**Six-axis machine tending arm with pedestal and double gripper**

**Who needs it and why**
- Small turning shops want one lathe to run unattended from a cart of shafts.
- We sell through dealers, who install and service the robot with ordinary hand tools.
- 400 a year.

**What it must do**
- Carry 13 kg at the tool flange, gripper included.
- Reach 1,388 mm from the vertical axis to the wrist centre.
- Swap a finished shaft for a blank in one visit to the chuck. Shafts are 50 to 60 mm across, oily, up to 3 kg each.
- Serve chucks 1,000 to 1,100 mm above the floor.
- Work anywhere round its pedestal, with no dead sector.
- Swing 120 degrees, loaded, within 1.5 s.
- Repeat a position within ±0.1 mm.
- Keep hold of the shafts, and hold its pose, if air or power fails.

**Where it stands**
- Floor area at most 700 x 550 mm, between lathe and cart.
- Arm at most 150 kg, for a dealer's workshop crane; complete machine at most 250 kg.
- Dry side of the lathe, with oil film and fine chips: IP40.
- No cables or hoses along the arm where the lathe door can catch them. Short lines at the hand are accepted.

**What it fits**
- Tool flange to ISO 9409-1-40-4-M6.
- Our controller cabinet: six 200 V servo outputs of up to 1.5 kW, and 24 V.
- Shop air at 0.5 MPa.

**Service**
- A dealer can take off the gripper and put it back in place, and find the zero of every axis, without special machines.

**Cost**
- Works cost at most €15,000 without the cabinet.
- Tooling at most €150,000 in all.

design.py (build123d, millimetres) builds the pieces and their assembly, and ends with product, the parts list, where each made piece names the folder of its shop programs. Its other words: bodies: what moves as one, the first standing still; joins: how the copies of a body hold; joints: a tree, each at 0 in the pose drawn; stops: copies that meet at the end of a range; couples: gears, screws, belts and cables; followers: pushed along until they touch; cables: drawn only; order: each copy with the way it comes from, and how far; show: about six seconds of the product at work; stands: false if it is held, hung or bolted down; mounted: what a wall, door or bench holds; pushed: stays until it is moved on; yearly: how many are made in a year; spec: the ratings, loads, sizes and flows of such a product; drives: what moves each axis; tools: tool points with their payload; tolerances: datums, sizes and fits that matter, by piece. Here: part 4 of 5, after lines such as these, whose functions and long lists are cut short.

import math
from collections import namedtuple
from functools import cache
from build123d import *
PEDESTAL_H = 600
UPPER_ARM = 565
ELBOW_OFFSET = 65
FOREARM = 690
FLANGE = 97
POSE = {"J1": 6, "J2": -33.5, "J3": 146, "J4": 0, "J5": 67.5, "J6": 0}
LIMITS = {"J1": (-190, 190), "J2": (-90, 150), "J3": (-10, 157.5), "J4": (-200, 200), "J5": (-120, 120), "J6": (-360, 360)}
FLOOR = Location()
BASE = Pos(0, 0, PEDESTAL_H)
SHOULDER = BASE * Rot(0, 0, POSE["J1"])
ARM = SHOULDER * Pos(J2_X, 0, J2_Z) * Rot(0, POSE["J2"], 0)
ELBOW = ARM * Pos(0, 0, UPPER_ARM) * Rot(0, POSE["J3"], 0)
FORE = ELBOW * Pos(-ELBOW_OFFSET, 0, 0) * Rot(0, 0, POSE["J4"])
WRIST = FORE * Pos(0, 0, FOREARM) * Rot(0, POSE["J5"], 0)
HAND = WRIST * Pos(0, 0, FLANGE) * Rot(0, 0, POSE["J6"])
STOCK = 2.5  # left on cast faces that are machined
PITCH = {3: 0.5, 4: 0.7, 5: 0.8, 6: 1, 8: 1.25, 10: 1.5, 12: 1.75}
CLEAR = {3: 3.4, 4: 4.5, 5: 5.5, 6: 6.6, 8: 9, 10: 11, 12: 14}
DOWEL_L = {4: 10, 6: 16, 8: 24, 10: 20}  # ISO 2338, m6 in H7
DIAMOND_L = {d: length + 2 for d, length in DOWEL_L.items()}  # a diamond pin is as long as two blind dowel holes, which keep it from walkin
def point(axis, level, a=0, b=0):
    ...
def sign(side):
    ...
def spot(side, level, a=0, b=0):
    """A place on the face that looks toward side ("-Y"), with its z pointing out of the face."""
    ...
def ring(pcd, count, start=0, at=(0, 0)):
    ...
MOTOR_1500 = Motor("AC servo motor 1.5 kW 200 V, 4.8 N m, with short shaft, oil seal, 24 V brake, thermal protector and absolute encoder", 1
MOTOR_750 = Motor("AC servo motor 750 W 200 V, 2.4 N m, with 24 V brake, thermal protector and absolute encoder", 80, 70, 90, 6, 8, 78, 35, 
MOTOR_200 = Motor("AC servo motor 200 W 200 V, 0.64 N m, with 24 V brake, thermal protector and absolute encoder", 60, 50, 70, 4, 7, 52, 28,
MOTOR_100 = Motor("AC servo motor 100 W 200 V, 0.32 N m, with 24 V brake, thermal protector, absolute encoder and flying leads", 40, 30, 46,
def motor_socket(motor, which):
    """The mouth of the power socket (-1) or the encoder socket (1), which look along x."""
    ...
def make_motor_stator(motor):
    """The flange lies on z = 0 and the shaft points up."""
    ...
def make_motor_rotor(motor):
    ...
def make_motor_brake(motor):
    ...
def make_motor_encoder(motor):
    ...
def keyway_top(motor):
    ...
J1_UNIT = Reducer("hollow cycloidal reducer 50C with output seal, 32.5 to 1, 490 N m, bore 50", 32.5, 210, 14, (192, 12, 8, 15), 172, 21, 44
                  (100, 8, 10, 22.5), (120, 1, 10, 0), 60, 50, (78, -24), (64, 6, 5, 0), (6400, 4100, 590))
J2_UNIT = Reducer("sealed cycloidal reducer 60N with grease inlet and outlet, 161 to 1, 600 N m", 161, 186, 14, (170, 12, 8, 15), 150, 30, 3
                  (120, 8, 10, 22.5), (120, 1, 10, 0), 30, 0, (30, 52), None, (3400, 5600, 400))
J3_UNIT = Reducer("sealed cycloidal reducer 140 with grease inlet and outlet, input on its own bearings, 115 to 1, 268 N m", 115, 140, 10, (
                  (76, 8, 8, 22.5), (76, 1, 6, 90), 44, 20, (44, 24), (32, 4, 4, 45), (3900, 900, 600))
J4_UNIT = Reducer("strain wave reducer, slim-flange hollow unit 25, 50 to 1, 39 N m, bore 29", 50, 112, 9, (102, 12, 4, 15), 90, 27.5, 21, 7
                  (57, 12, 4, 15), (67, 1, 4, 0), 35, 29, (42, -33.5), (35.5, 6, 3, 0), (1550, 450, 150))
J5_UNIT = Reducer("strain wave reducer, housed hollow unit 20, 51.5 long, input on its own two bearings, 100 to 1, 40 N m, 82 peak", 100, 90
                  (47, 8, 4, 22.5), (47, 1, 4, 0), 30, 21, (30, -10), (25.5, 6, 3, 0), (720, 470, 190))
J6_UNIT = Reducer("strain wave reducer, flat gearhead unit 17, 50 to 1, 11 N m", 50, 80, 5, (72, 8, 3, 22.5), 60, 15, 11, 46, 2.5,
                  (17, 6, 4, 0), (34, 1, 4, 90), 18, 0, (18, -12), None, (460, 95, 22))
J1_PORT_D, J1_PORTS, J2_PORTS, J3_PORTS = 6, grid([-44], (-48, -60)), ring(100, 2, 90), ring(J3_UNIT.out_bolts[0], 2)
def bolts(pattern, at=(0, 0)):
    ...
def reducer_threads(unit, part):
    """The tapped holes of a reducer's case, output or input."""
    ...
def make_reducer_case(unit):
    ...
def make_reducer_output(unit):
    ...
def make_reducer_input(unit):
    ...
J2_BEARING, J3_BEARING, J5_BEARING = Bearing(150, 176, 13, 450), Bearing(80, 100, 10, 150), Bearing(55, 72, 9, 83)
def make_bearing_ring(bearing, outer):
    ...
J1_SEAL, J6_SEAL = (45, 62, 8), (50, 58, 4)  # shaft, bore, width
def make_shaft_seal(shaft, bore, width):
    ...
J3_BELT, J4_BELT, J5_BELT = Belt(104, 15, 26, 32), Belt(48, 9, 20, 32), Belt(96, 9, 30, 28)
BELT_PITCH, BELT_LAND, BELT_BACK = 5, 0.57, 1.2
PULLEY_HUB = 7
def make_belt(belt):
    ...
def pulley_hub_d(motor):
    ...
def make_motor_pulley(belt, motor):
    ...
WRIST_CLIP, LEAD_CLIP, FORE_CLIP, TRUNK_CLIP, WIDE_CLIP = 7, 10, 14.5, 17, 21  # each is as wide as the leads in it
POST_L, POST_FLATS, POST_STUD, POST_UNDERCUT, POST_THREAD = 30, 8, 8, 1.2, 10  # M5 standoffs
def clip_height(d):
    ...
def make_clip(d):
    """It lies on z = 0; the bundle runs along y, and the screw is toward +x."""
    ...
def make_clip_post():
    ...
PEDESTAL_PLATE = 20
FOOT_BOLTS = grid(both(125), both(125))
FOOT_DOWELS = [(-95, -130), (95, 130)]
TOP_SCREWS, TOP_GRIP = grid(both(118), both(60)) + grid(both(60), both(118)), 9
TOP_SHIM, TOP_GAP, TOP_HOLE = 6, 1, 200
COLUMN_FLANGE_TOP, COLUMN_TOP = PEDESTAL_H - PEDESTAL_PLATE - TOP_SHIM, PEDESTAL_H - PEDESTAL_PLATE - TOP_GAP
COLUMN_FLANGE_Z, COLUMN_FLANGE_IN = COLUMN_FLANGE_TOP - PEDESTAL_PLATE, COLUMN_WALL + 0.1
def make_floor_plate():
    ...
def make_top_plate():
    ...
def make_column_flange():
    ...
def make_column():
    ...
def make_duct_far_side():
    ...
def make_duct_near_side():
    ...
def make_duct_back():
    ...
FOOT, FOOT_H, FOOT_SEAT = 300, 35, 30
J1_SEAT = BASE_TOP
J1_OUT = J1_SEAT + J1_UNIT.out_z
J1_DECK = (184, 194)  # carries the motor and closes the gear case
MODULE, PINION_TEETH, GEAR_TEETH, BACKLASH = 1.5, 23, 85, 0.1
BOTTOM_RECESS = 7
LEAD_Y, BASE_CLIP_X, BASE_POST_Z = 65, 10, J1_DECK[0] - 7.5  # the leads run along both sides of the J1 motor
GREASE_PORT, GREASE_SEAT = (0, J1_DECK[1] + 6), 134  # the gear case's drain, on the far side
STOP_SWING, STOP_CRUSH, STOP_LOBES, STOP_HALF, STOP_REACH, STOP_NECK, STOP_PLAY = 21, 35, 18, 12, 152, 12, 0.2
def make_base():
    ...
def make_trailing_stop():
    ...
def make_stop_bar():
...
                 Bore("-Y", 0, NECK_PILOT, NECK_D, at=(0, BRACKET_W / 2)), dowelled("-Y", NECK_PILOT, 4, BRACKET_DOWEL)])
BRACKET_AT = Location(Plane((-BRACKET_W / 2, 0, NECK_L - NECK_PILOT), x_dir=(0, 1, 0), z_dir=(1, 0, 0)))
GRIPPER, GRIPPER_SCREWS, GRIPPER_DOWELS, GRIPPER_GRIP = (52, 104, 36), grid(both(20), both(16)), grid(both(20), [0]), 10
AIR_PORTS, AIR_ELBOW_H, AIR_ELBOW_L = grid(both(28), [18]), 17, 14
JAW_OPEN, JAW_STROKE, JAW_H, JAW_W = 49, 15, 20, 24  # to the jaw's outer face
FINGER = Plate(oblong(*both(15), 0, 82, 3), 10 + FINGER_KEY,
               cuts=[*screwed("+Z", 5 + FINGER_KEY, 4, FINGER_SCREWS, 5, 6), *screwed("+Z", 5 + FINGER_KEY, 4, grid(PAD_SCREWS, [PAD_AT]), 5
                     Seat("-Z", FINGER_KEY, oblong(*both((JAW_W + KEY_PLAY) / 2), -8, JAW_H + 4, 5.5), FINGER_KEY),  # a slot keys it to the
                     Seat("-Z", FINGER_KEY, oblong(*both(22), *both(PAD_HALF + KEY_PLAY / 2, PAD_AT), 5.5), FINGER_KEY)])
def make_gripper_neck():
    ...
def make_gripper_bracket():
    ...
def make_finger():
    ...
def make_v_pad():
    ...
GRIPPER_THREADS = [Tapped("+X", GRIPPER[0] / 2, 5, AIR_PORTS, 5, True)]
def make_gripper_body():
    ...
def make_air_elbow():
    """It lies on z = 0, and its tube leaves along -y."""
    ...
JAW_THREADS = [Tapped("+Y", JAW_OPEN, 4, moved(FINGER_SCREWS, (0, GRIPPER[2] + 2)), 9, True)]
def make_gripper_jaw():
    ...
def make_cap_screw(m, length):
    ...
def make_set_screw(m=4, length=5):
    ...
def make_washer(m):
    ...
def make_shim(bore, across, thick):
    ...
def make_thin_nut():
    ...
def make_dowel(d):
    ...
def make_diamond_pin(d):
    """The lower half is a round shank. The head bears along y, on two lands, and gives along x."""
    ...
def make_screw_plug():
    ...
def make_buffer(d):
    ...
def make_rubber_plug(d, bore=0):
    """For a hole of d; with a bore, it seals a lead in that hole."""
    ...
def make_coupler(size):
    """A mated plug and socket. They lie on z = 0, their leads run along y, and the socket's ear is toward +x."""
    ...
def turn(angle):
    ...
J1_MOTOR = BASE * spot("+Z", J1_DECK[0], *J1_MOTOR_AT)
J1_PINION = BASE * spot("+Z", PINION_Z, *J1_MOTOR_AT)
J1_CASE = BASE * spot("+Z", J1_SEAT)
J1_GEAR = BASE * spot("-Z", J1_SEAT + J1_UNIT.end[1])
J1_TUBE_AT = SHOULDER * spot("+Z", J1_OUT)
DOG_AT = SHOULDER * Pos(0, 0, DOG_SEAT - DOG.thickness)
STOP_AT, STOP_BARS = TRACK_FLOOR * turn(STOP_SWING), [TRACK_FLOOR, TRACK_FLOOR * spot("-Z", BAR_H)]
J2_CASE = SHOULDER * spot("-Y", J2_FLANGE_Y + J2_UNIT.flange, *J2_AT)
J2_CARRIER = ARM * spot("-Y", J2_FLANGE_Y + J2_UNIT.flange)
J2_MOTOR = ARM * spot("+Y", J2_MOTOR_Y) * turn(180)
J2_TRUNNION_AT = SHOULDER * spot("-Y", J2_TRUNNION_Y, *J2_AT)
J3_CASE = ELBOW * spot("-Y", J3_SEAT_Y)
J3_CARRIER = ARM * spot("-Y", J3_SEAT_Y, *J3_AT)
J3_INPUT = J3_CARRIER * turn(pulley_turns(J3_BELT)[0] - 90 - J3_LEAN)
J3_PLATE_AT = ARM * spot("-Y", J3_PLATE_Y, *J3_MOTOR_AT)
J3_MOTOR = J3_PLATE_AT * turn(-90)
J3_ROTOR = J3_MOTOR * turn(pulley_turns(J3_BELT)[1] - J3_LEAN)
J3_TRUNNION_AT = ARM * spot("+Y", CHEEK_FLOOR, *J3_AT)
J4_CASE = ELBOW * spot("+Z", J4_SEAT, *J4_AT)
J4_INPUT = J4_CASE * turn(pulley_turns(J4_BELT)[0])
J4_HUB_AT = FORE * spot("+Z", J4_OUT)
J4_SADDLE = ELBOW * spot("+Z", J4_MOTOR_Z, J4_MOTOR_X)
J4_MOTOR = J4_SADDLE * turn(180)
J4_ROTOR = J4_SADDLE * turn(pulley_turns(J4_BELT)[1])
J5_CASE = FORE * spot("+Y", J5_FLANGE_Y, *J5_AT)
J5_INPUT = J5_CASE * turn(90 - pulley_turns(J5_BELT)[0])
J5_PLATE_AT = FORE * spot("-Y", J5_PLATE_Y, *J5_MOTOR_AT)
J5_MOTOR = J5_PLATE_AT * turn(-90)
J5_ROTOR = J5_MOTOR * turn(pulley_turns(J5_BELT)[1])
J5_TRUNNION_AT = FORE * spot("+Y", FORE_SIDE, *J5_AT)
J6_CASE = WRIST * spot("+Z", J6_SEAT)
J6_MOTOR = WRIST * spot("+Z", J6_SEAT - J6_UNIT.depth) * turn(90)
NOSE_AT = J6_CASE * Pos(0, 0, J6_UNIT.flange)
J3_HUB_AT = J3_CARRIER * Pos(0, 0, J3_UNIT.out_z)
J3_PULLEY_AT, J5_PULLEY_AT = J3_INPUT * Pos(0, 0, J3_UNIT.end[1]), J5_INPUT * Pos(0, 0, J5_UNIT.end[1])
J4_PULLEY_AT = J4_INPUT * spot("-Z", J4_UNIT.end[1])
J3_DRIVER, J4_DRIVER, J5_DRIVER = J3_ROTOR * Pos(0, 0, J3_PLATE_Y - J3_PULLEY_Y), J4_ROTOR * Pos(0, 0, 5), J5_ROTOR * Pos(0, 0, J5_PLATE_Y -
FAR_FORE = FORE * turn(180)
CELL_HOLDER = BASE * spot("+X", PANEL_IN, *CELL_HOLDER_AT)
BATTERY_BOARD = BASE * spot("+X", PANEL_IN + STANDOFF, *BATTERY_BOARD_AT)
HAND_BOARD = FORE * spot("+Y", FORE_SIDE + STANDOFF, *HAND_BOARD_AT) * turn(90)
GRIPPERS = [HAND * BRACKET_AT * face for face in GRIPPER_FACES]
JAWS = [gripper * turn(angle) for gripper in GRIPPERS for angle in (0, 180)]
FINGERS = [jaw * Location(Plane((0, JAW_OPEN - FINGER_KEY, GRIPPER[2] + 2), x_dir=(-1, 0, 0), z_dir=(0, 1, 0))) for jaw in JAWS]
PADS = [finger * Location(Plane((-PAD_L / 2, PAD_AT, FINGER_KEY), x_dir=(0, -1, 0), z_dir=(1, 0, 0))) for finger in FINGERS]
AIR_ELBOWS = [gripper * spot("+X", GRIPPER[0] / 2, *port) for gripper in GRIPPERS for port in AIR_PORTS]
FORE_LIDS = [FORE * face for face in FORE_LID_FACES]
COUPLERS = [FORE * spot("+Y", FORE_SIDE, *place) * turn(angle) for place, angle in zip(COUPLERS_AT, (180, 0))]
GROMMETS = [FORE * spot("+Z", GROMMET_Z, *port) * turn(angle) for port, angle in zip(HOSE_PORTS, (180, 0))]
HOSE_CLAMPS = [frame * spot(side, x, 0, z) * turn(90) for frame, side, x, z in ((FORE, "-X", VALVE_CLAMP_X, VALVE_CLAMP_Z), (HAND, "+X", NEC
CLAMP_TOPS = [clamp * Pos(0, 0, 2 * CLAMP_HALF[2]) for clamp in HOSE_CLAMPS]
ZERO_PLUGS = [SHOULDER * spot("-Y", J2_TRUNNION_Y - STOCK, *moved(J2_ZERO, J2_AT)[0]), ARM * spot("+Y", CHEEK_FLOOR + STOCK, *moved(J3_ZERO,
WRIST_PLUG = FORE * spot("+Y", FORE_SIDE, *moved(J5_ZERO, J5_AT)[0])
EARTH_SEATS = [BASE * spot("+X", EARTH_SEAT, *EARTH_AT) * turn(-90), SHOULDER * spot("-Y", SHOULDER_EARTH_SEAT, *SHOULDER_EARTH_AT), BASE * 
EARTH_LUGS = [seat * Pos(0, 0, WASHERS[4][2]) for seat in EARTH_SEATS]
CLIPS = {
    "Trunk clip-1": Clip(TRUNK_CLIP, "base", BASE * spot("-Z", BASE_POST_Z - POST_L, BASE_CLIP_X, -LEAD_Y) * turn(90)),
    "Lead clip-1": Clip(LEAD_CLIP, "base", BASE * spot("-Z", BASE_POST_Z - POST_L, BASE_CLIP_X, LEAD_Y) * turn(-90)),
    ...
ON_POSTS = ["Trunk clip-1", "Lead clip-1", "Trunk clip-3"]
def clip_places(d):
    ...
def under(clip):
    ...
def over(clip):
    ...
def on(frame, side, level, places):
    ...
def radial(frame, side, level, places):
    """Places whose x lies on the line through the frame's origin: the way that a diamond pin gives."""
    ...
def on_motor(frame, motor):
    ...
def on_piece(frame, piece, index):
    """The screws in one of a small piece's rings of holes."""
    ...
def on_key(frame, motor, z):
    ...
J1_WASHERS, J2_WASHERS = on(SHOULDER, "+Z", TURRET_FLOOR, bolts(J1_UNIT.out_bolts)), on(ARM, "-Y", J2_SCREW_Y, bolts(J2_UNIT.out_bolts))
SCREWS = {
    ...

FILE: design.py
    "Hand board screw": (3, 6, "forearm", on(FORE, "+Y", FORE_SIDE + STANDOFF + BOARD_T, HAND_BOARD_SCREWS)),
    "Coupler screw": (3, 8, "forearm", on(FORE, "+Y", FORE_SIDE + COUPLER_EAR_T, COUPLER_SCREWS)),
    "Forearm flange screw": (4, 12, "forearm", [place for frame in (FORE, FAR_FORE) for place in on(frame, "-Y", -FORE_SIDE - FORE_FLANGE_GRIP, FORE_FLANGE_SCREWS)]),
    "Forearm cover screw": (4, 30, "forearm", [place for frame in (FORE, FAR_FORE) for place in on(frame, "-Y", -FORE_SIDE - FORE_HOOD_GRIP, FORE_HOOD_SCREWS)]),
    "Valve screw": (4, 20, "forearm", on(FORE, "-X", VALVE_SEAT - MANIFOLD_H, VALVE_SCREWS)),
    "Valve cover screw": (4, 30, "forearm", on(FORE, "-X", VALVE_SEAT - VALVE_COVER_GRIP, VALVE_COVER_SCREWS)),
    "Hose clamp screw": (4, 20, None, CLAMP_TOPS),
    "J5 output screw": (4, 12, "wrist", on(WRIST, "+Y", J5_SCREW_Y, bolts(J5_UNIT.out_bolts))),
    "J6 motor screw": (3, 12, "wrist", on_motor(J6_MOTOR, MOTOR_100)),
    "Nose screw": (3, 20, "wrist", on_piece(NOSE_AT, NOSE_CAP, 0)),
    "Tool flange screw": (4, 10, "hand", on_piece(HAND, TOOL_FLANGE, 2)),
    "Neck screw": (6, 20, "hand", on(HAND, "+Z", NECK_FLOOR, bolts(TOOL_BOLTS))),
    "Bracket screw": (5, 20, "hand", on_piece(HAND * BRACKET_AT, BRACKET, 0)),
    "Gripper screw": (5, 20, "hand", [place for gripper in GRIPPERS for place in on(gripper, "+Z", GRIPPER_GRIP, GRIPPER_SCREWS)]),
    "Finger screw": (4, 12, None, [place for finger in FINGERS for place in on_piece(finger, FINGER, 0)]),
    "Pad screw": (4, 12, None, [place for finger in FINGERS for place in on_piece(finger, FINGER, 2)]),
}
# name: diameter, body, the piece that it is pressed into, places on the joint's face, looking the way that it comes from
ROUND_PINS = {
    "Foot dowel": (8, "base", "Top plate", on(BASE, "+Z", 0, FOOT_DOWELS[:1])),
    "Dog dowel": (10, "shoulder", "Shoulder", on(SHOULDER, "-Z", DOG_SEAT, DOG_DOWELS)),
    "J4 hub dowel": (4, "forearm", "Forearm", on(J4_HUB_AT, "-Z", J4_HUB_L, bolts(J4_HUB_DOWELS))),
    "Dowel": (6, "hand", "Tool flange", on(HAND, "+Z", 0, DOWEL_AT)),
    "Bracket dowel": (4, "hand", "Gripper neck", on(HAND, "+Z", NECK_L, NECK_DOWEL)),
    "Gripper dowel": (4, "hand", "Gripper bracket", [place for gripper in GRIPPERS for place in on(gripper, "+Z", 0, GRIPPER_DOWELS[:1])]),
}
# Each of these clocks a piece that a pilot or a round dowel centres
DIAMOND_PINS = {
    "Foot diamond pin": (8, "base", "Top plate", radial(BASE, "+Z", 0, FOOT_DOWELS[1:])),
    "J1 dowel": (10, "shoulder", "Shoulder", radial(SHOULDER, "-Z", J1_OUT, bolts(J1_UNIT.dowels))),
    "J2 dowel": (10, "upper arm", "Upper arm", radial(ARM, "+Y", J2_OUT_Y, bolts(J2_UNIT.dowels))),
    "J3 output dowel": (6, "upper arm", "J3 hub", radial(J3_HUB_AT, "-Z", 0, bolts(J3_UNIT.dowels))),
    "J3 hub dowel": (6, "upper arm", "Upper arm", radial(ARM * Pos(0, 0, UPPER_ARM), "-Y", -CHEEK_FLOOR, bolts(J3_HUB_DOWELS))),
    "J4 output dowel": (4, "forearm", "J4 hub", radial(J4_HUB_AT, "-Z", 0, bolts(J4_UNIT.dowels))),
    "J5 output dowel": (4, "wrist", "Wrist housing", radial(WRIST, "-Y", J5_OUT_Y, bolts(J5_UNIT.dowels))),
    "J6 dowel": (4, "hand", "Tool flange", radial(HAND, "-Z", -FLANGE_T, bolts(J6_UNIT.dowels))),
    "Gripper diamond pin": (4, "hand", "Gripper bracket", [place for gripper in GRIPPERS for place in radial(gripper, "+Z", 0, GRIPPER_DOWELS[1:])]),
}
DOWELS = ROUND_PINS | DIAMOND_PINS
FASTENERS = SCREWS | DOWELS


def dowels(name):
    d, _, _, places = DOWELS[name]
    shape, length = (make_diamond_pin(d), DIAMOND_L[d]) if name in DIAMOND_PINS else (make_dowel(d), DOWEL_L[d])
    return copies(shape, *[place * Pos(0, 0, -length / 2) for place in places])


def screws(name):
    m, length, _, places = SCREWS[name]
    return copies(make_cap_screw(m, length), *places)


def copies(piece, *places):
    return [place * piece for place in places]


if __name__ == "__main__":
    assembly = Compound(children=[
        FLOOR * make_floor_plate(),  # Floor plate-1
        FLOOR * make_column(),  # Column-1
        Pos(0, 0, COLUMN_FLANGE_Z) * make_column_flange(),  # Column flange-1
        *copies(make_shim(CLEAR[10], 30, TOP_SHIM), *on(FLOOR, "+Z", COLUMN_FLANGE_TOP, TOP_SCREWS)),  # Levelling shim
        Pos(0, 0, PEDESTAL_H - PEDESTAL_PLATE) * make_top_plate(),  # Top plate-1
        FLOOR * make_duct_near_side(),  # Duct near side-1
        FLOOR * make_duct_far_side(),  # Duct far side-1
        FLOOR * make_duct_back(),  # Duct back-1
        BASE * make_base(),  # Base-1
        *copies(make_washer(12), *on(BASE, "+Z", FOOT_SEAT, FOOT_BOLTS)),  # Foot washer
        BASE * Pos(0, 0, BOTTOM_RECESS - BOTTOM_PLATE.thickness) * make_bottom_plate(),  # Bottom plate-1
        BASE * make_connector_cover(),  # Connector cover-1
        BASE * spot("-X", PANEL_OUT, *POWER_AT) * make_power_socket(),  # Power socket-1
        BASE * spot("-X", PANEL_OUT, *SIGNAL_AT) * make_socket(),  # Signal socket-1
        *copies(make_air_inlet(), *on(BASE, "-X", PANEL_OUT, AIR_INLETS)),  # Air inlet
        *copies(make_thin_nut(), *on(BASE, "+X", PANEL_IN, AIR_INLETS)),  # Air inlet nut
        CELL_HOLDER * make_cell_holder(),  # Cell holder-1
        *copies(make_cell(), *[CELL_HOLDER * Pos(x, 0, z) for x, z in CELLS]),  # Backup cell
        *copies(make_earth_lug(), *EARTH_LUGS),  # Earth lug
        *copies(make_washer(4), *EARTH_SEATS),  # Earth washer
        *copies(make_clip_post(), *[under(CLIPS[name]) for name in ON_POSTS]),  # Clip post
        *copies(make_clip(WRIST_CLIP), *clip_places(WRIST_CLIP)),  # Wrist clip
        *copies(make_clip(FORE_CLIP), *clip_places(FORE_CLIP)),  # Forearm clip
        *copies(make_clip(LEAD_CLIP), *clip_places(LEAD_CLIP)),  # Lead clip
        *copies(make_clip(TRUNK_CLIP), *clip_places(TRUNK_CLIP)),  # Trunk clip
        *copies(make_clip(WIDE_CLIP), *clip_places(WIDE_CLIP)),  # Wide clip
        *copies(make_washer(5), *[over(clip) for clip in CLIPS.values()]),  # Clip washer
        *copies(make_standoff(), *on(BASE, "+X", PANEL_IN, BATTERY_BOARD_SCREWS), *on(FORE, "+Y", FORE_SIDE, HAND_BOARD_SCREWS)),  # Standoff
        BATTERY_BOARD * make_battery_board(),  # Battery board-1
        *copies(make_screw_plug(), BASE * spot("+Y", GREASE_SEAT, *GREASE_PORT), *on(SHOULDER, "-Y", PLUG_SEAT, PLUGS), *on(J2_CASE, "-Z", -J2_UNIT.depth, J2_PORTS)),  # Screw plug
        *copies(make_set_screw(6, 6), *on(J3_HUB_AT, "+Z", 0, J3_PORTS)),  # J3 grease plug
        BASE * Pos(0, 0, J1_DECK[1] - J1_SEAL[2]) * make_shaft_seal(*J1_SEAL),  # J1 seal-1
        *copies(make_motor_stator(MOTOR_1500), J1_MOTOR, J2_MOTOR),  # Large motor stator
        *copies(make_motor_rotor(MOTOR_1500), J1_MOTOR, J2_MOTOR),  # Large motor rotor
        *copies(make_motor_brake(MOTOR_1500), J1_MOTOR, J2_MOTOR),  # Large motor brake
        *copies(make_motor_encoder(MOTOR_1500), J1_MOTOR, J2_MOTOR),  # Large motor encoder
        J1_PINION * make_pinion(),  # Pinion-1
        J1_GEAR * make_centre_gear(),  # Centre gear-1
        J1_CASE * make_reducer_case(J1_UNIT),  # J1 reducer case-1
        J1_CASE * make_reducer_input(J1_UNIT),  # J1 reducer input-1
        SHOULDER * spot("+Z", J1_SEAT) * make_reducer_output(J1_UNIT),  # J1 reducer output-1
        SHOULDER * make_shoulder(),  # Shoulder-1
        J1_TUBE_AT * make_j1_cable_tube(),  # J1 cable tube-1
        DOG_AT * make_stop_dog(),  # Stop dog-1
        STOP_AT * make_trailing_stop(),  # Trailing stop-1
        *copies(make_stop_bar(), *STOP_BARS),  # Stop bar
        *copies(make_washer(10), *J1_WASHERS, *J2_WASHERS),  # Output washer
        SHOULDER * make_waist_cover(),  # Waist cover-1
        SHOULDER * make_shoulder_cover(),  # Shoulder cover-1
        SHOULDER * make_reducer_cover(),  # Reducer cover-1
        *copies(make_buffer(J2_BUFFER_D), *[SHOULDER * face for face in J2_FRONT_FACES + J2_REAR_FACES]),  # J2 buffer
        *copies(make_buffer(J3_BUFFER_D), *[ARM * face for face in J3_FRONT_FACES + J3_REAR_FACES]),  # J3 buffer
        *copies(make_rubber_plug(6), *ZERO_PLUGS),  # Zero plug
        WRIST_PLUG * make_rubber_plug(4),  # Wrist zero plug-1
        J2_CASE * make_reducer_case(J2_UNIT),  # J2 reducer case-1
        J2_CARRIER * turn(180) * make_reducer_input(J2_UNIT),  # J2 reducer input-1
        J2_CARRIER * make_reducer_output(J2_UNIT),  # J2 reducer output-1
        J2_TRUNNION_AT * make_j2_trunnion(),  # J2 trunnion-1
        ARM * spot("+Y", -HUB_HALF) * make_bearing_ring(J2_BEARING, False),  # J2 bearing inner ring-1
        ARM * spot("+Y", -HUB_HALF) * make_bearing_ring(J2_BEARING, True),  # J2 bearing outer ring-1
        ARM * make_upper_arm(),  # Upper arm-1
        ARM * make_j2_cable_guide(),  # J2 cable guide-1
        ARM * make_elbow_cover(),  # Elbow cover-1
        ARM * make_cable_cover(),  # Cable cover-1
        J3_PLATE_AT * make_j3_motor_plate(),  # J3 motor plate-1
        J3_MOTOR * make_motor_stator(MOTOR_750),  # Elbow motor stator-1
        J3_ROTOR * make_motor_rotor(MOTOR_750),  # Elbow motor rotor-1
        J3_MOTOR * make_motor_brake(MOTOR_750),  # Elbow motor brake-1
        J3_MOTOR * make_motor_encoder(MOTOR_750),  # Elbow motor encoder-1
        J3_DRIVER * make_motor_pulley(J3_BELT, MOTOR_750),  # J3 motor pulley-1
        ARM * spot("-Y", J3_BELT_Y, *J3_AT) * turn(-90 - J3_LEAN) * make_belt(J3_BELT),  # J3 belt-1
        J3_PULLEY_AT * make_j3_pulley(),  # J3 pulley-1
        J3_HUB_AT * make_j3_hub(),  # J3 hub-1
        J3_CASE * make_reducer_case(J3_UNIT),  # J3 reducer case-1
        J3_INPUT * make_reducer_input(J3_UNIT),  # J3 reducer input-1
        J3_CARRIER * make_reducer_output(J3_UNIT),  # J3 reducer output-1
        J3_TRUNNION_AT * make_j3_trunnion(),  # J3 trunnion-1
        ELBOW * spot("-Y", ELBOW_HALF) * make_bearing_ring(J3_BEARING, False),  # J3 bearing inner ring-1
        ELBOW * spot("-Y", ELBOW_HALF) * make_bearing_ring(J3_BEARING, True),  # J3 bearing outer ring-1
        ELBOW * make_elbow_block(),  # Elbow block-1
        ELBOW * spot("+X", NECK_TOP - LID_T) * make_elbow_lid(),  # Elbow lid-1
        ELBOW * make_j4_motor_cover(),  # J4 motor cover-1
        *copies(make_shim(4.1, 8, SHIM), *on(ELBOW, "+X", NECK_BOTTOM, SADDLE_SCREWS)),  # Belt shim
        J4_SADDLE * Pos(0, 0, -SADDLE_LEG) * make_j4_motor_saddle(),  # J4 motor saddle-1
        *copies(make_motor_stator(MOTOR_200), J4_MOTOR, J5_MOTOR),  # Small motor stator
        *copies(make_motor_rotor(MOTOR_200), J4_ROTOR, J5_ROTOR),  # Small motor rotor

        *copies(make_motor_brake(MOTOR_200), J4_MOTOR, J5_MOTOR),  # Small motor brake
        *copies(make_motor_encoder(MOTOR_200), J4_MOTOR, J5_MOTOR),  # Small motor encoder
        J4_DRIVER * make_motor_pulley(J4_BELT, MOTOR_200),  # J4 motor pulley-1
        ELBOW * spot("+Z", J4_BELT_Z, *J4_AT) * make_belt(J4_BELT),  # J4 belt-1
        J4_PULLEY_AT * make_j4_pulley(),  # J4 pulley-1
        J4_CASE * make_reducer_case(J4_UNIT),  # J4 reducer case-1
        J4_INPUT * make_reducer_input(J4_UNIT),  # J4 reducer input-1
        FORE * spot("+Z", J4_SEAT) * make_reducer_output(J4_UNIT),  # J4 reducer output-1
        J4_HUB_AT * make_j4_hub(),  # J4 hub-1
        J4_HUB_AT * Pos(0, 0, J4_WEB) * make_j4_cable_tube(),  # J4 cable tube-1
        FORE * make_forearm(),  # Forearm-1
        *copies(make_forearm_cover(), FORE, FAR_FORE),  # Forearm cover
        *copies(make_forearm_lid(), *FORE_LIDS),  # Forearm lid
        FORE * make_valve_set(),  # Valve set-1
        FORE * make_valve_cover(),  # Valve cover-1
        *copies(make_grommet(), *GROMMETS),  # Grommet
        *copies(make_rubber_plug(5, SWITCH_LEAD_D), *on(FORE, "-X", VALVE_SEAT, SWITCH_HOLES)),  # Lead bush
        COUPLERS[0] * make_coupler(COUPLER),  # Lead coupler-1
        COUPLERS[1] * make_coupler(ENCODER_COUPLER),  # Encoder coupler-1
        *copies(make_hose_clamp_half(), *HOSE_CLAMPS, *[top * spot("-Z", 0) for top in CLAMP_TOPS]),  # Hose clamp half
        HAND_BOARD * make_hand_board(),  # Hand board-1
        J5_PLATE_AT * make_j5_motor_plate(),  # J5 motor plate-1
        J5_DRIVER * make_motor_pulley(J5_BELT, MOTOR_200),  # J5 motor pulley-1
        FORE * spot("-Y", J5_BELT_Y, *J5_AT) * turn(-90) * make_belt(J5_BELT),  # J5 belt-1
        J5_PULLEY_AT * make_j5_pulley(),  # J5 pulley-1
        J5_CASE * make_reducer_case(J5_UNIT),  # J5 reducer case-1
        J5_INPUT * make_reducer_input(J5_UNIT),  # J5 reducer input-1
        WRIST * spot("+Y", J5_FLANGE_Y) * make_reducer_output(J5_UNIT),  # J5 reducer output-1
        J5_TRUNNION_AT * make_j5_trunnion(),  # J5 trunnion-1
        WRIST * spot("-Y", WRIST_HALF) * make_bearing_ring(J5_BEARING, False),  # J5 bearing inner ring-1
        WRIST * spot("-Y", WRIST_HALF) * make_bearing_ring(J5_BEARING, True),  # J5 bearing outer ring-1
        WRIST * make_wrist_housing(),  # Wrist housing-1
        J6_MOTOR * make_motor_stator(MOTOR_100),  # Wrist motor stator-1
        J6_MOTOR * make_motor_rotor(MOTOR_100),  # Wrist motor rotor-1
        J6_MOTOR * make_motor_brake(MOTOR_100),  # Wrist motor brake-1
        J6_MOTOR * make_motor_encoder(MOTOR_100),  # Wrist motor encoder-1
        J6_CASE * make_reducer_case(J6_UNIT),  # J6 reducer case-1
        J6_CASE * turn(90) * make_reducer_input(J6_UNIT),  # J6 reducer input-1
        HAND * Pos(0, 0, J6_SEAT - FLANGE) * make_reducer_output(J6_UNIT),  # J6 reducer output-1
        NOSE_AT * make_nose_cap(),  # Nose cap-1
        NOSE_AT * spot("-Z", NOSE_L) * make_shaft_seal(*J6_SEAL),  # J6 seal-1
        HAND * make_tool_flange(),  # Tool flange-1
        HAND * make_gripper_neck(),  # Gripper neck-1
        HAND * BRACKET_AT * make_gripper_bracket(),  # Gripper bracket-1
        *copies(make_gripper_body(), *GRIPPERS),  # Gripper body
        *copies(make_gripper_jaw(), *JAWS),  # Gripper jaw
        *copies(make_air_elbow(), *AIR_ELBOWS),  # Air elbow
        *copies(make_finger(), *FINGERS),  # Finger
        *copies(make_v_pad(), *PADS),  # V pad
        *copies(make_set_screw(), on_key(J1_PINION, MOTOR_1500, PINION_SCREW_Z), on_key(J3_DRIVER, MOTOR_750, PULLEY_HUB / 2),
                on_key(J4_DRIVER, MOTOR_200, PULLEY_HUB / 2), on_key(J5_DRIVER, MOTOR_200, PULLEY_HUB / 2)),  # Set screw
        *dowels("Foot dowel"),  # Foot dowel
        *dowels("Foot diamond pin"),  # Foot diamond pin
        *dowels("J1 dowel"),  # J1 dowel
        *dowels("Dog dowel"),  # Dog dowel
        *dowels("J2 dowel"),  # J2 dowel
        *dowels("J3 output dowel"),  # J3 output dowel
        *dowels("J3 hub dowel"),  # J3 hub dowel
        *dowels("J4 output dowel"),  # J4 output dowel
        *dowels("J4 hub dowel"),  # J4 hub dowel
        *dowels("J5 output dowel"),  # J5 output dowel
        *dowels("J6 dowel"),  # J6 dowel
        *dowels("Dowel"),  # Dowel
        *dowels("Bracket dowel"),  # Bracket dowel
        *dowels("Gripper dowel"),  # Gripper dowel
        *dowels("Gripper diamond pin"),  # Gripper diamond pin
        *screws("Foot bolt"),  # Foot bolt
        *screws("Top plate screw"),  # Top plate screw
        *screws("Duct screw"),  # Duct screw
        *screws("Bottom plate screw"),  # Bottom plate screw
        *screws("Connector cover screw"),  # Connector cover screw
        *screws("Socket screw"),  # Socket screw
        *screws("Power socket screw"),  # Power socket screw
        *screws("Cell holder screw"),  # Cell holder screw
        *screws("Earth screw"),  # Earth screw
        *screws("Clip screw"),  # Clip screw
        *screws("Battery board screw"),  # Battery board screw
        *screws("J1 motor screw"),  # J1 motor screw
        *screws("J1 case screw"),  # J1 case screw
        *screws("Centre gear screw"),  # Centre gear screw
        *screws("J1 output screw"),  # J1 output screw
        *screws("J1 tube screw"),  # J1 tube screw
        *screws("Dog screw"),  # Dog screw
        *screws("Waist cover screw"),  # Waist cover screw
        *screws("J2 case screw"),  # J2 case screw
        *screws("J2 trunnion screw"),  # J2 trunnion screw
        *screws("Shoulder cover screw"),  # Shoulder cover screw
        *screws("Reducer cover screw"),  # Reducer cover screw
        *screws("J2 output screw"),  # J2 output screw
        *screws("J2 motor screw"),  # J2 motor screw
        *screws("Guide screw"),  # Guide screw
        *screws("J3 output screw"),  # J3 output screw
        *screws("J3 hub screw"),  # J3 hub screw
        *screws("J3 trunnion screw"),  # J3 trunnion screw
        *screws("J3 motor screw"),  # J3 motor screw
        *screws("J3 plate screw"),  # J3 plate screw
        *screws("J3 pulley screw"),  # J3 pulley screw
        *screws("Elbow cover screw"),  # Elbow cover screw
        *screws("Elbow cover tip screw"),  # Elbow cover tip screw
        *screws("Cable cover screw"),  # Cable cover screw
        *screws("J3 case screw"),  # J3 case screw
        *screws("J4 case screw"),  # J4 case screw
        *screws("J4 motor screw"),  # J4 motor screw
        *screws("Saddle screw"),  # Saddle screw
        *screws("Lid screw"),  # Lid screw
        *screws("J4 cover screw"),  # J4 cover screw
        *screws("J4 pulley screw"),  # J4 pulley screw
        *screws("J4 output screw"),  # J4 output screw
        *screws("J4 tube screw"),  # J4 tube screw
        *screws("J4 hub screw"),  # J4 hub screw
        *screws("Forearm screw"),  # Forearm screw
        *screws("Forearm lid screw"),  # Forearm lid screw
        *screws("J5 output screw"),  # J5 output screw
        *screws("J5 trunnion screw"),  # J5 trunnion screw
        *screws("J5 motor screw"),  # J5 motor screw
        *screws("J5 plate screw"),  # J5 plate screw
        *screws("J5 pulley screw"),  # J5 pulley screw
        *screws("Hand board screw"),  # Hand board screw
        *screws("Coupler screw"),  # Coupler screw
        *screws("Forearm flange screw"),  # Forearm flange screw
        *screws("Forearm cover screw"),  # Forearm cover screw
        *screws("Valve screw"),  # Valve screw
        *screws("Valve cover screw"),  # Valve cover screw
        *screws("J5 case screw"),  # J5 case screw
        *screws("Hose clamp screw"),  # Hose clamp screw
        *screws("J6 motor screw"),  # J6 motor screw
        *screws("Nose screw"),  # Nose screw
        *screws("Tool flange screw"),  # Tool flange screw
        *screws("Neck screw"),  # Neck screw
        *screws("Bracket screw"),  # Bracket screw
        *screws("Gripper screw"),  # Gripper screw
        *screws("Finger screw"),  # Finger screw
        *screws("Pad screw"),  # Pad screw
    ])


# ================================================================ product
WHITE, DARK, GREY = "#e8e6da paint", "#292321 paint", "#4c4c54 paint"
CAST, BAR, STEEL, SHEET = "aluminium A356", "aluminium 6061-T6", "mild steel S235", "aluminium 5052-H32"
MADE = {
    (STEEL, DARK): ["Floor plate", "Column", "Column flange", "Top plate"],
    ("steel DC01", DARK): ["Duct near side", "Duct far side", "Duct back"],
    ("cast iron", WHITE): ["Base"],
    (CAST, WHITE): ["Shoulder", "Shoulder cover", "Reducer cover", "Upper arm", "Elbow cover", "Cable cover", "Elbow block", "J4 motor cover",
                    "Forearm", "Forearm cover", "Valve cover", "Wrist housing"],
    (CAST, GREY): ["Connector cover"],
    (SHEET, WHITE): ["Waist cover", "Elbow lid", "Forearm lid"],
    (BAR, WHITE): ["Nose cap"],
    (STEEL, "zinc steel"): ["Bottom plate", "J3 motor plate", "J5 motor plate"],
    ("case-hardening steel 16MnCr5", "ground steel"): ["Pinion", "Centre gear"],
    ("steel C45", "blackened steel"): ["J1 cable tube", "J2 trunnion", "J3 trunnion", "J5 trunnion", "J3 hub", "J4 hub", "Stop dog", "Trailing stop"],
    ("TPU", "black plastic"): ["Stop bar"],  # 70 Shore D
    ("stainless steel 303", "stainless steel"): ["Tool flange"],
    (BAR, "aluminium"): ["J3 pulley", "J4 pulley", "J5 pulley", "J4 cable tube", "J4 motor saddle", "Finger"],
    (BAR, "#1c1c1e anodised aluminium"): ["Gripper neck", "Gripper bracket"],
    ("brass C360", "brass"): ["V pad"],
    ("PA12", "black plastic"): ["J2 cable guide"],
    ("FR4", "green plastic"): ["Battery board", "Hand board"],
}
MOTORS = {"Large motor": MOTOR_1500, "Elbow motor": MOTOR_750, "Small motor": MOTOR_200, "Wrist motor": MOTOR_100}
UNITS = {"J1": J1_UNIT, "J2": J2_UNIT, "J3": J3_UNIT, "J4": J4_UNIT, "J5": J5_UNIT, "J6": J6_UNIT}
BELTS = {"J3": (J3_BELT, MOTOR_750), "J4": (J4_BELT, MOTOR_200), "J5": (J5_BELT, MOTOR_200)}
BEARINGS = {"J2": J2_BEARING, "J3": J3_BEARING, "J5": J5_BEARING}
GRIPPER_NAME = "pneumatic finger cylinder, wedge-hook parallel gripper, 15 mm and 275 N a jaw at 0.5 MPa, with closing spring of 80 N a jaw and position switches"


def thread(m, start, end, male=False, pitch=0):
    return {"male": male, "d": m, "pitch": pitch or PITCH[m], "from": list(start), "to": list(end)}


def threads(cuts):
    return [thread(cut.m, point(cut.side, cut.top, *at), point(cut.side, cut.top - sign(cut.side) * cut.depth, *at)) for cut in cuts for at in cut.at]


def bought(name, material, finish, grams, tapped=()):
    return {"bought": name, "material": material, "finish": finish, "grams": round(grams, 1), **({"threads": list(tapped)} if tapped else {})}


def pieces():
    listed = {name: {"folder": name.lower().replace(" ", "_"), "material": material, "finish": finish} for (material, finish), names in MADE.items() for name in names}
    for name, motor in MOTORS.items():
        for part, finish, share in (("stator", "black paint", 0.52), ("rotor", "bright steel", 0.22), ("brake", "grey steel", 0.22), ("encoder", "#a02020 plastic", 0.04)):
            listed[f"{name} {part}"] = bought(motor.name, "steel", finish, share * motor.grams)
    for axis, unit in UNITS.items():
        for part, finish, grams in zip(("case", "output", "input"), ("grey steel", "bright steel", "bright steel"), unit.grams):
            listed[f"{axis} reducer {part}"] = bought(unit.name, "alloy steel", finish, grams, threads(reducer_threads(unit, part)))
    for axis, (belt, motor) in BELTS.items():
        listed[f"{axis} belt"] = bought(f"timing belt round-tooth 5 mm, {belt.width} wide, endless, {belt.teeth * BELT_PITCH} long, {belt.teeth} teeth", "rubber", "black rubber", belt.teeth * belt.width / 50)
        listed[f"{axis} motor pulley"] = bought(f"timing pulley HTD 5M, {belt.motor_teeth} teeth, {belt.width} mm belt, bore {motor.shaft}, keyway", "aluminium 6061", "aluminium", belt.motor_teeth ** 2 * belt.width / 150,
                                                [thread(4, (keyway_top(motor), 0, PULLEY_HUB / 2), (pulley_hub_d(motor) / 2, 0, PULLEY_HUB / 2))])
    for axis, bearing in BEARINGS.items():
        for part, share in (("inner", 0.35), ("outer", 0.65)):
            listed[f"{axis} bearing {part} ring"] = bought(f"thin section bearing {bearing.bore} x {bearing.od} x {bearing.width}, radial, sealed", "bearing steel", "ground steel", share * bearing.grams)
    listed |= {name: {"bought": f"ISO4762 M{m}x{length}", "finish": "black steel"} for name, (m, length, _, _) in SCREWS.items()}
    listed |= {name: {"bought": f"ISO2338 {d}x{DOWEL_L[d]}"} for name, (d, _, _, _) in ROUND_PINS.items()}
    listed |= {name: bought(f"diamond locating pin {d} x {DIAMOND_L[d]}, shank r6, head g6, hardened", "steel", "ground steel", d * d * DIAMOND_L[d] / 190) for name, (d, _, _, _) in DIAMOND_PINS.items()}
    return listed | {
        "J1 seal": bought("rotary shaft seal 45 x 62 x 8, type A, nbr", "rubber", "black rubber", 25),
        "J6 seal": bought("rotary shaft seal 50 x 58 x 4, nbr", "rubber", "black rubber", 4),
        "Power socket": bought("rectangular bulkhead socket, size 16 B, modular: 6 pins of 40 A, 8 of 16 A and 12 of 10 A, 250 V, with earthed frame", "aluminium", "grey paint", 260),
        "Signal socket": bought("circular flange socket, shell 28, 37 pins, for signals at 24 V, key position W", "aluminium", "nickel", 95),
        "Air inlet": bought("push-in bulkhead union for 6 mm tube, M12x1", "brass", "nickel", 25, [thread(12, (0, 0, 0), (0, 0, -18), True, 1)]),
        "Air inlet nut": {"bought": "ISO4035 M12x1"},
        "Cell holder": bought("holder with spring contacts for four AA side by side, common minus and a plus lead from each, with plug", "PP", "black plastic", 18),
        "Backup cell": bought("primary cell AA, ER14505, 3.6 V 2.4 Ah", "steel", "#5a3d8c plastic", 18),
        "Earth lug": bought("crimp ring terminal M4 for 1.5 mm2", "copper", "tin", 1),
        "Earth washer": bought("serrated lock washer DIN 6798 A, for M4", "spring steel", "zinc steel", 0.2),
        "Belt shim": bought("shim ring 4 x 8, steel, DIN 988, stacked to 1 mm in steps of 0.1", "steel", "bright steel", 0.3),
        **{name: bought(f"nylon P-clip {d} mm, 12 wide, M5, black", "PA6", "black plastic", d / 11) for name, d in
           (("Wrist clip", WRIST_CLIP), ("Lead clip", LEAD_CLIP), ("Forearm clip", FORE_CLIP), ("Trunk clip", TRUNK_CLIP), ("Wide clip", WIDE_CLIP))},
        "Levelling shim": bought("steel shim washers 11 x 30, stacked to about 6 mm in steps of 0.05", "steel", "bright steel", 29),
        "Lead coupler": bought("in-line plug and socket, 6 pins of 5 A, 250 V, keyed and latching, with screw ear", "PA6", "black plastic", 5),
        "Encoder coupler": bought("in-line signal plug and socket, 8 pins of 1 A, 50 V, keyed and latching, with screw ear", "PA6", "black plastic", 3),
        "Hose clamp half": bought("half of a twin hose clamp for two lines of 9, 17 apart, M4, with ribbed rubber lining", "PP", "black plastic", 2),
        "Clip washer": {"bought": "ISO7089 M5"},
        "Clip post": bought("male-female hexagon standoff M5 x 30 + 8, 8 across flats, brass", "brass", "brass", 13.9,
                            [thread(5, (0, 0, -POST_UNDERCUT), (0, 0, -POST_STUD), True), thread(5, (0, 0, POST_L), (0, 0, POST_L - POST_THREAD))]),
        "Grommet": bought("multi-hole grommet 12, for a wall of 4, sealing two tubes of 4 and a lead of 2.5, rubber NBR", "rubber", "black rubber", 1),
        "Lead bush": bought("sealing bush for a lead of 2.5 in a hole of 5, rubber NBR", "rubber", "black rubber", 0.2),
        "Zero plug": bought("push-in blanking plug for a hole of 6, rubber NBR", "rubber", "black rubber", 0.4),
        "Wrist zero plug": bought("push-in blanking plug for a hole of 4, rubber NBR", "rubber", "black rubber", 0.2),
        "Standoff": bought("hexagon standoff M3 x 6, male and female", "brass", "nickel", 1, [thread(3, (0, 0, 0), (0, 0, -5), True), thread(3, (0, 0, STANDOFF), (0, 0, 0.8))]),
        "Screw plug": bought("screw plug M10 with collar, captive sealing ring and hexagon socket", "steel", "#6b4a32 paint", 9, [thread(10, (0, 0, 0), (0, 0, -8), True)]),
        **{f"{axis} buffer": bought(f"urethane stop buffer {d} x {BUFFER_H}, {hardness}, with M8 stud", "rubber", "black rubber", d * d / 32, [thread(8, (0, 0, 0), (0, 0, -BUFFER_STUD), True)])
           for axis, d, hardness in (("J2", J2_BUFFER_D, "60 Shore D"), ("J3", J3_BUFFER_D, "95 Shore A"))},
        "Valve set": bought("manifold with two 5/2 double solenoid valves, 24 V 1 W, and a twin pilot check valve under each", "aluminium", "grey plastic", 230),
        "Gripper body": bought(GRIPPER_NAME, "aluminium", "aluminium", 620, threads(GRIPPER_THREADS)),
        "Gripper jaw": bought(GRIPPER_NAME, "steel", "bright steel", 110, threads(JAW_THREADS)),
        "Foot washer": {"bought": "ISO7089 M12"},
        "Output washer": bought("hardened washer ISO 7092, 10.5 x 18 x 1.6, 300 HV", "steel", "black steel", 2.1),
        "Air elbow": bought("push-in swivel elbow for 4 mm tube, M5, brass", "brass", "brass", 11, [thread(5, (0, 0, 0), (0, 0, -4), True)]),
        "J3 grease plug": {"bought": "ISO4026 M6x6"},
        "Set screw": {"bought": "ISO4026 M4x5"},
    }


def named(*names):
    """Copies by name: all of a set of screws or dowels, or the first of any other piece unless a number is given."""
    return [copy for name in names for copy in ([f"{name}-{k + 1}" for k in range(len(FASTENERS[name][3]))] if name in FASTENERS else [name if name[-1].isdigit() or name[0] == "@" else name + "-1"])]


def series(name, first, last):
    return [f"{name}-{k}" for k in range(first, last + 1)]


def motor_case(name, number=1):
    return [f"{name} {part}-{number}" for part in ("stator", "brake", "encoder")]


def whole_motor(name, number=1):
    return [*motor_case(name, number), f"{name} rotor-{number}"]


def whole_reducer(axis):
    return [f"{axis} reducer {part}" for part in ("case", "input", "output")]


def whole_bearing(axis):
    return [f"{axis} bearing {part} ring" for part in ("inner", "outer")]


BODIES = {
    "base": ["Floor plate", "Base"],
    "J1 stop": ["Trailing stop"],
    "J1 rotor": ["Large motor rotor", "Pinion", "Set screw-1"],
    "J1 input": ["J1 reducer input", "Centre gear"],
    "shoulder": ["Shoulder", "J1 reducer output", "J1 cable tube", "Stop dog", "Waist cover", "Shoulder cover", "Reducer cover", *series("J2 buffer", 1, 4), "Zero plug-1", *series("Screw plug", 2, 5),
                 *series("Output washer", 1, 8), "J2 reducer case", "J2 trunnion", "J2 bearing inner ring", "Earth lug-2", "Earth washer-2", "Earth screw-2"],
    "upper arm": ["Upper arm", "J2 reducer output", "J2 bearing outer ring", *motor_case("Large motor", 2), "Elbow cover", "Cable cover", *series("J3 buffer", 1, 4), "Zero plug-2",
                  *series("Output washer", 9, 16), "J2 cable guide", *series("J3 grease plug", 1, 2), "J3 motor plate",
                  *motor_case("Elbow motor"), "J3 belt", "J3 hub", "J3 reducer output", "J3 trunnion", "J3 bearing inner ring"],
    "J2 input": ["Large motor rotor-2", "J2 reducer input"],
    "J3 rotor": ["Elbow motor rotor", "J3 motor pulley", "Set screw-2"],
    "J3 input": ["J3 reducer input", "J3 pulley"],
    "elbow": ["Elbow block", "J3 reducer case", "J3 bearing outer ring", "Elbow lid", "J4 motor cover", "J4 motor saddle", *motor_case("Small motor"), "J4 belt", "J4 reducer case",
              *series("Belt shim", 1, 4), "Clip post-3"],
    "J4 rotor": ["Small motor rotor", "J4 motor pulley", "Set screw-3"],
    "J4 input": ["J4 reducer input", "J4 pulley"],
    "forearm": ["Forearm", "J4 reducer output", "J4 hub", "J4 cable tube", "Forearm cover-1", "Forearm cover-2", "Valve set", "Valve cover", *series("Grommet", 1, 2), "Hand board", *series("Standoff", 5, 8),
                "J5 motor plate", *motor_case("Small motor", 2), "J5 belt", "J5 reducer case", "J5 trunnion", "J5 bearing inner ring", *series("Forearm lid", 1, 2),
                *series("Lead bush", 1, 2), "Lead coupler", "Encoder coupler", "Wrist zero plug", "Hose clamp half-1", "Hose clamp half-3", "Hose clamp screw-1"],
    "J5 rotor": ["Small motor rotor-2", "J5 motor pulley", "Set screw-4"],
    "J5 input": ["J5 reducer input", "J5 pulley"],
    "wrist": ["Wrist housing", "J5 reducer output", "J5 bearing outer ring", *motor_case("Wrist motor"), "J6 reducer case", "Nose cap", "J6 seal"],
    "J6 input": ["Wrist motor rotor", "J6 reducer input"],
    "hand": ["Tool flange", "J6 reducer output", "Gripper neck", "Gripper bracket", "Gripper body-1", "Gripper body-2", *series("Air elbow", 1, 4),
             "Hose clamp half-2", "Hose clamp half-4", "Hose clamp screw-2"],
    **{f"jaw {k}": [f"Gripper jaw-{k}", f"Finger-{k}", f"V pad-{k}", *series("Pad screw", 2 * k - 1, 2 * k), *series("Finger screw", 2 * k - 1, 2 * k)] for k in range(1, 5)},
}
for number, (name, clip) in enumerate(CLIPS.items(), 1):
    BODIES[clip.body] += [name, f"Clip washer-{number}", f"Clip screw-{number}"]
for name, (_, body, _, _) in DOWELS.items():
    BODIES[body].append(name)
FRAMES = {"base": BASE, "shoulder": SHOULDER, "upper arm": ARM, "elbow": ELBOW, "forearm": FORE, "wrist": WRIST, "hand": HAND}


def at(frame, *xyz):
    return list((frame * Pos(*xyz)).position)


def toward(frame, side="+Z"):
    return list(Vector(at(frame, *point(side, sign(side)))) - frame.position)


def hinge(name, carrier, body, frame, side="+Z"):
    travel = {"range": [limit - POSE[name] for limit in LIMITS[name]]} if name in LIMITS else {}
    return {"name": name, "type": "hinge", "on": carrier, "moves": body, "at": at(frame, 0, 0, 0), "axis": toward(frame, side), **travel}


JOINTS = [
    hinge("J1", "base", "shoulder", J1_CASE), hinge("J2", "shoulder", "upper arm", ARM, "+Y"), hinge("J3", "upper arm", "elbow", ELBOW, "+Y"),
    hinge("J4", "elbow", "forearm", J4_CASE), hinge("J5", "forearm", "wrist", WRIST, "+Y"), hinge("J6", "wrist", "hand", HAND),
    *[hinge(body, carrier, body, frame) for body, carrier, frame in (
        ("J1 input", "base", J1_CASE), ("J1 rotor", "base", J1_MOTOR), ("J2 input", "upper arm", J2_MOTOR), ("J3 input", "upper arm", J3_INPUT), ("J3 rotor", "upper arm", J3_MOTOR),
        ("J4 input", "elbow", J4_INPUT), ("J4 rotor", "elbow", J4_MOTOR), ("J5 input", "forearm", J5_INPUT), ("J5 rotor", "forearm", J5_MOTOR), ("J6 input", "wrist", J6_MOTOR))],
    hinge("J1 stop", "base", "J1 stop", STOP_AT) | {"range": [-2 * STOP_SWING, 0]},
    *[{"name": f"jaw {k + 1}", "type": "slide", "on": "hand", "moves": f"jaw {k + 1}", "at": at(jaw, 0, JAW_OPEN, GRIPPER[2]), "axis": toward(jaw, "-Y"), "range": [0, JAW_STROKE]} for k, jaw in enumerate(JAWS)],
]
# Turns of the input for one of the joint. At J2 and J3 the motor rides with the output flange and the case turns, which alters the ratio by one.
RATIOS = {"J1": -J1_UNIT.ratio, "J2": J2_UNIT.ratio - 1, "J3": -J3_UNIT.ratio - 1, "J4": -J4_UNIT.ratio, "J5": -J5_UNIT.ratio, "J6": -J6_UNIT.ratio}
COUPLES = [
    *[{"follows": f"{axis} input", "drive": axis, "ratio": ratio, "between": named(f"{axis} reducer input", f"{axis} reducer {'case' if axis in ('J2', 'J3') else 'output'}"), "unit": True} for axis, ratio in RATIOS.items()],
    {"follows": "J1 rotor", "drive": "J1 input", "ratio": -GEAR_TEETH / PINION_TEETH, "between": ["Pinion-1", "Centre gear-1"]},
    *[{"follows": f"{axis} rotor", "drive": f"{axis} input", "between": named(f"{axis} motor pulley", f"{axis} pulley"), "belt": f"{axis} belt-1"} for axis in BELTS],
]
# The lesser of the reducer's rating and the motor's torque through its gearing, at 70 to 80 % efficiency.
DRIVES = [{"joint": axis, "by": [f"{motor} stator-{number}", f"{motor} rotor-{number}"], "rated": rated, "peak": peak, "speed": speed, "brake": True}
          for axis, motor, number, rated, peak, speed in (("J1", "Large motor", 1, 450, 1100, 234), ("J2", "Large motor", 2, 600, 1500, 164), ("J3", "Elbow motor", 1, 265, 670, 219),
                                                          ("J4", "Small motor", 1, 35, 98, 375), ("J5", "Small motor", 2, 40, 82, 375), ("J6", "Wrist motor", 1, 11, 23, 720))]
DRIVES += [{"joint": f"jaw {k}", "by": [f"Gripper body-{(k + 1) // 2}", f"Gripper jaw-{k}"], "rated": 275, "peak": 275, "speed": 100} for k in range(1, 5)]


# ---------------------------------------------------------------- harness
def stops(body, *points, frame=None):
    return [(body, Vector(at(frame or FRAMES[body], *p))) for p in points]


def past_clip(along):
    """A corner of the trunk on the straight through the shoulder's clip."""
    x, z = ring(2 * along, 1, TRUNK_RISE, SHOULDER_CLIP_AT)[0]
    return x, TRUNK_Y, z


def spiral(radii, angles, levels, step=60):
    """The corners (a, b, level) of a coil, from the first radius, angle and level to the second."""
    count = round(abs(angles[1] - angles[0]) / step)
    rows = [[start + (end - start) * k / count for start, end in (radii, angles, levels)] for k in range(count + 1)]
    return [(*ring(2 * r / math.cos(math.radians(step / 2)), 1, angle)[0], level) for r, angle, level in rows]


# The trunk rises through J1, winds round the J2 motor for slack, and passes the trunnions and the J4 tube; a clip holds it in each link.
# With its coil, over 0.7 m of it lies free between the clips on either side of J4
ARM_TRUNK = (ARM_CLIP_AT[0], CHEEK_FLOOR + STOCK + clip_height(TRUNK_CLIP))
J4_COIL = spiral((COIL_R, COIL_R), (300 + 360 * COIL_TURNS, 300), (COIL_END - COIL_TURNS * COIL_PITCH, COIL_END))
TRUNK = [*stops("base", (0, 0, 70)),
         *stops("shoulder", (0, 0, 310), past_clip(-80), past_clip(62), (215, -113, 430), (203, -113, 503), (152, -113, 531)),
         *stops("upper arm", (0, -113, GUIDE_WAY[0][1]), (0, -44, GUIDE_WAY[0][1]), (-8, -22, 140), (-8, 28, 250), (-4, 28, 312), (*ARM_TRUNK, 356), (*ARM_TRUNK, 462), (0, 86, UPPER_ARM)),
         *stops("elbow", (0, 28, 0), (-ELBOW_OFFSET, 28, 30), (-ELBOW_OFFSET, 0, 62), (-ELBOW_OFFSET, 0, J4_MOTOR_Z + motor_socket(MOTOR_200, 1)[2])),
         *stops("forearm", (0, 0, 316), *J4_COIL, (-38, -COIL_R, COIL_END), (-38, -8, 420))]
# Each lead's place across the trunk, power before encoder. The leads that go furthest lie together, so the bundle stays round as it thins.
SLOTS = {"J2": [(-6.4, -2.9), (-2.6, 8.6)], "J3": [(-5, 3.4), (5.4, -6.2)], "J4": [(1.5, -5.6), (8.4, -2.2)], "J5": [(4.7, 1.7), (8.2, 3.7)], "J6": [(5, -2.7), (8.6, 0.8)],
         "air": [(-0.3, -0.4), (0.7, 5.5)], "hand": [(5.6, 6.1)], "earth": [(-2.5, -8.3)]}
TRUNK_MIDDLES = [(0, 0)] * 5 + [(0.9, 0.4)] * 5 + [(2.7, 0.3)] * 9 + [(3, 2)] * (len(TRUNK) - 19)  # of the leads that are left, at each corner
POWER_SLOTS, EARTH_SLOT = [(-0.7, 4.8), (4.8, 0.4), (1.4, -5.1), (-5.7, 1.4), (-4.7, -3.5), (-1.1, -0.7)], (-2.6, -6.6)  # in the base


def beside(way, frame, slots):
    """The corners of a lead that lies in a bundle; slots are its places across the way, which starts along the frame's z."""
    across, laid = [Vector(toward(frame, side)) for side in ("+X", "+Y")], []
    runs = [(b[1] - a[1]).normalized() for a, b in zip(way, way[1:])]
    for (body, here), (a, b), heading, onward in zip(way, slots, runs[:1] + runs, runs + runs[-1:]):
        shift, mitre = across[0] * a + across[1] * b, heading + onward
        laid.append((body, here + shift - heading * (shift.dot(mitre) / heading.dot(mitre))))
        across = [v - mitre * (2 * v.dot(mitre) / mitre.dot(mitre)) for v in across]
    return laid


def in_trunk(slot, count=None):
    """A lead along the first count corners of the trunk."""
    return beside(TRUNK, BASE, [(slot[0] - a, slot[1] - b) for a, b in TRUNK_MIDDLES[:count]])


def cable(d, finish, way, bend=28):
    """A lead along straight runs, with a round bend at each corner."""
    runs = [b[1] - a[1] for a, b in zip(way, way[1:])]
    halves = [0, *[max(math.tan(math.radians(a.get_angle(b)) / 2), 0.1) for a, b in zip(runs, runs[1:])], 0]
    room = [0.97 * run.length / max(halves[k] + halves[k + 1], 0.01) for k, run in enumerate(runs)]
    through = [[way[0][0], list(way[0][1]), list(runs[0].normalized())]]
    for k in range(1, len(runs)):
        reach = halves[k] * min(bend, room[k - 1], room[k])
        through += [[way[k][0], list(way[k][1] + run.normalized() * s * reach), list(run.normalized())] for run, s in ((runs[k - 1], -1), (runs[k], 1))]
    return {"d": d, "finish": finish, "through": through + [[way[-1][0], list(way[-1][1]), list(runs[-1].normalized())]]}


def from_socket(which, slot=(0, 0)):
    """From the power (-1) or signal (1) socket through a loop, which lets the cover be drawn off, and through the clip under the deck."""
    (y, z), (across, up) = SOCKETS[which > 0], slot
    held = BASE_POST_Z - POST_L - clip_height(LEAD_CLIP if which > 0 else TRUNK_CLIP)
    way = [(PANEL_OUT + SOCKET_REACH, z + up), (up - 112, z + up), (up - 100, 48 + up), (-50 - up, 48 + up), (-32 - up, held + up), (48 + up, held + up)]
    return stops("base", *[(x, y + across, z) for x, z in way], (60 + up, 0.6 * y + across, 45 - up))


def from_inlet(y, z):
    return stops("base", (PANEL_OUT + 18, y, z), (-115, y, z), (-80, 1.25 * y, 28), (0, 1.25 * y, 28))


def into_motor(body, frame, motor, which, run=30):
    x, y, z = motor_socket(motor, which)
    return stops(body, (x + run, y, z), (x, y, z), frame=frame)


def at_coupler(which, end, beyond=0):
    """A corner on the J6 power (-1) or encoder (1) coupler's axis, beyond its rear (-1) or front (1) end."""
    (x, z), (_, length, height) = COUPLERS_AT[which > 0], (COUPLER, ENCODER_COUPLER)[which > 0]
    return x, FORE_SIDE + height / 2, z + end * (length / 2 + beyond)

def motor_leads(which, sizes, finish):
    """The power and brake leads (which = -1) or the encoder leads (1) of all six motors, and the J6 motor's own flying lead."""
    starts = [from_socket(which, slot) for slot in (ring(7, 6) if which > 0 else POWER_SLOTS)]
    slots = {axis: SLOTS[axis][which > 0] for axis in list(UNITS)[1:]}
    # J2's leads go on round the motor's end with the trunk's slack, and turn in to its sockets.
    j2_loop = stops("upper arm", (-14, -121 - 3 * which, 84 + 3 * which), (-84 - 3 * which, -121 - 3 * which, 52))
    x, y, _ = at_coupler(which, 0)
    ways = [starts[0] + into_motor("base", J1_MOTOR, MOTOR_1500, which, 62),
            starts[1] + in_trunk(slots["J2"], 7) + j2_loop + into_motor("upper arm", J2_MOTOR, MOTOR_1500, which, 42 + 3 * which),
            starts[2] + in_trunk(slots["J3"], 10) + stops("upper arm", (-32 - 10 * which, 10, 240), (-36 - 10 * which, 38, 296)) + into_motor("upper arm", J3_MOTOR, MOTOR_750, which, 23),
            starts[3] + in_trunk(slots["J4"], 19) + into_motor("elbow", J4_MOTOR, MOTOR_200, which)[1:],
            starts[4] + in_trunk(slots["J5"]) + into_motor("forearm", J5_MOTOR, MOTOR_200, which, 36),
            starts[5] + in_trunk(slots["J6"]) + stops("forearm", (x + 8, 22, 455), (x + 6, y + 3, 500), at_coupler(which, -1, 17), at_coupler(which, -1))]
    return [*[cable(d, finish, way) for d, way in zip(sizes, ways)], flying_lead(which, sizes[-1], finish)]


def flying_lead(which, d, finish):
    """From its coupler through the clip, into a flat coil under the far cover that winds up as J5 turns, and down the trunnion's middle to the motor."""
    x, y, across = WRIST_LEADS_AT[0], FORE_SIDE + clip_height(WRIST_CLIP), which * (WRIST_CLIP - d) / 2
    coil = [(a, level, FOREARM + b) for a, b, level in spiral((36, 17), (-30, 390), (74, 72))]
    way = stops("forearm", (x, y, WRIST_LEADS_AT[1] - 9), (x, y, WRIST_LEADS_AT[1] + 22), *coil, (0, 68, FOREARM + 6)) + stops("wrist", (0, 30, 0))
    ends = stops("forearm", at_coupler(which, 1), at_coupler(which, 1, 6))
    return cable(d, finish, ends + beside(way, FORE, [(across, 0)] * len(way)) + into_motor("wrist", J6_MOTOR, MOTOR_100, which, 11), 20)


def into_plug(name, along=0):
    """The last corners of a lead, level with the hand board, into one of its plugs."""
    place, angle = HAND_PLUGS[name]
    return stops("forearm", (PLUG_REACH + 12, along, BOARD_T + 2.5), (PLUG_REACH, along, BOARD_T + 2.5), frame=HAND_BOARD * Pos(*place) * turn(angle))


def hand_lines(port, forearm, wrist, hand, gripper):
    """Two tubes from a valve and a switch lead from the hand board, through both clamps to a gripper; and their wrap, which lies between the clamps."""
    x, s, side = port[0], math.copysign(1, port[1]), GRIPPER[0] / 2
    neck = (NECK_CLAMP_X + CLAMP_HALF[2], -port[1])
    way = (stops("forearm", (*port, OUTLET_END), (*port, VALVE_CLAMP_Z + 8), (*port, VALVE_CLAMP_Z + 26), *forearm) + stops("wrist", *wrist)
           + stops("hand", *hand, *[(*neck, NECK_CLAMP_Z + z) for z in (-24, -8, 8)], (neck[0] + 4, neck[1], NECK_L - 14), (neck[0] + 14, neck[1], NECK_L + 8)) + stops("hand", (side + 26, 0, -34), frame=gripper))
    hole_y, hole_z = SWITCH_HOLES[s > 0]
    slots = [(a, s * b) for a, b, _ in HOSE_WAYS]
    ends = [*[[(side + AIR_ELBOW_H, a, z - 32), (side + AIR_ELBOW_H, a, z - AIR_ELBOW_L)] for a, z in AIR_PORTS], [(side + 18, 0, 18), (side, 0, 18)]]
    *tubes, lead = (cable(d, "black plastic", beside(way, FORE, [slot] * len(way)) + stops("hand", *end, frame=gripper), 70)
                    for d, slot, end in zip((TUBE_D, TUBE_D, SWITCH_LEAD_D), slots, ends))
    inside = stops("forearm", (-18.5, 68, 486 + 2 * s), (-22, 40, 486 + 2 * s), (-42, hole_y, 486 + 2 * s), (-42, hole_y, hole_z), (x, hole_y, hole_z), (x, hole_y, OUTLET_END))
    lead["through"][:1] = cable(SWITCH_LEAD_D, "black plastic", into_plug("switches", 4 * s)[::-1] + inside, 9)["through"]
    wrap = cable(WRAP_D, "#e4e4ea plastic", way, 70)
    return *tubes, lead, wrap | {"through": wrap["through"][5:6 + 2 * len(forearm + wrist + hand)]}


def onto_board(plug):
    """The last corners of a lead, down to one of the battery board's plugs."""
    return stops("base", (*plug, PLUG_H + 4), (*plug, BOARD_T), frame=BATTERY_BOARD)


def cell_lead(pin):
    """Pin 0 is the common minus; the others come from one cell each."""
    shift, z = 2 * pin - 4, CELL_HOLDER_AT[1] + 19 - 2 * pin
    way = stops("base", (PANEL_IN + 9, 32, z), (PANEL_IN + 9, 48 + shift, z), (PANEL_IN + 22, 40 + shift, 100))
    return cable(1.6, "red plastic" if pin else "black plastic", way + onto_board((BATTERY_PLUGS["cells"][0], shift)), 8)
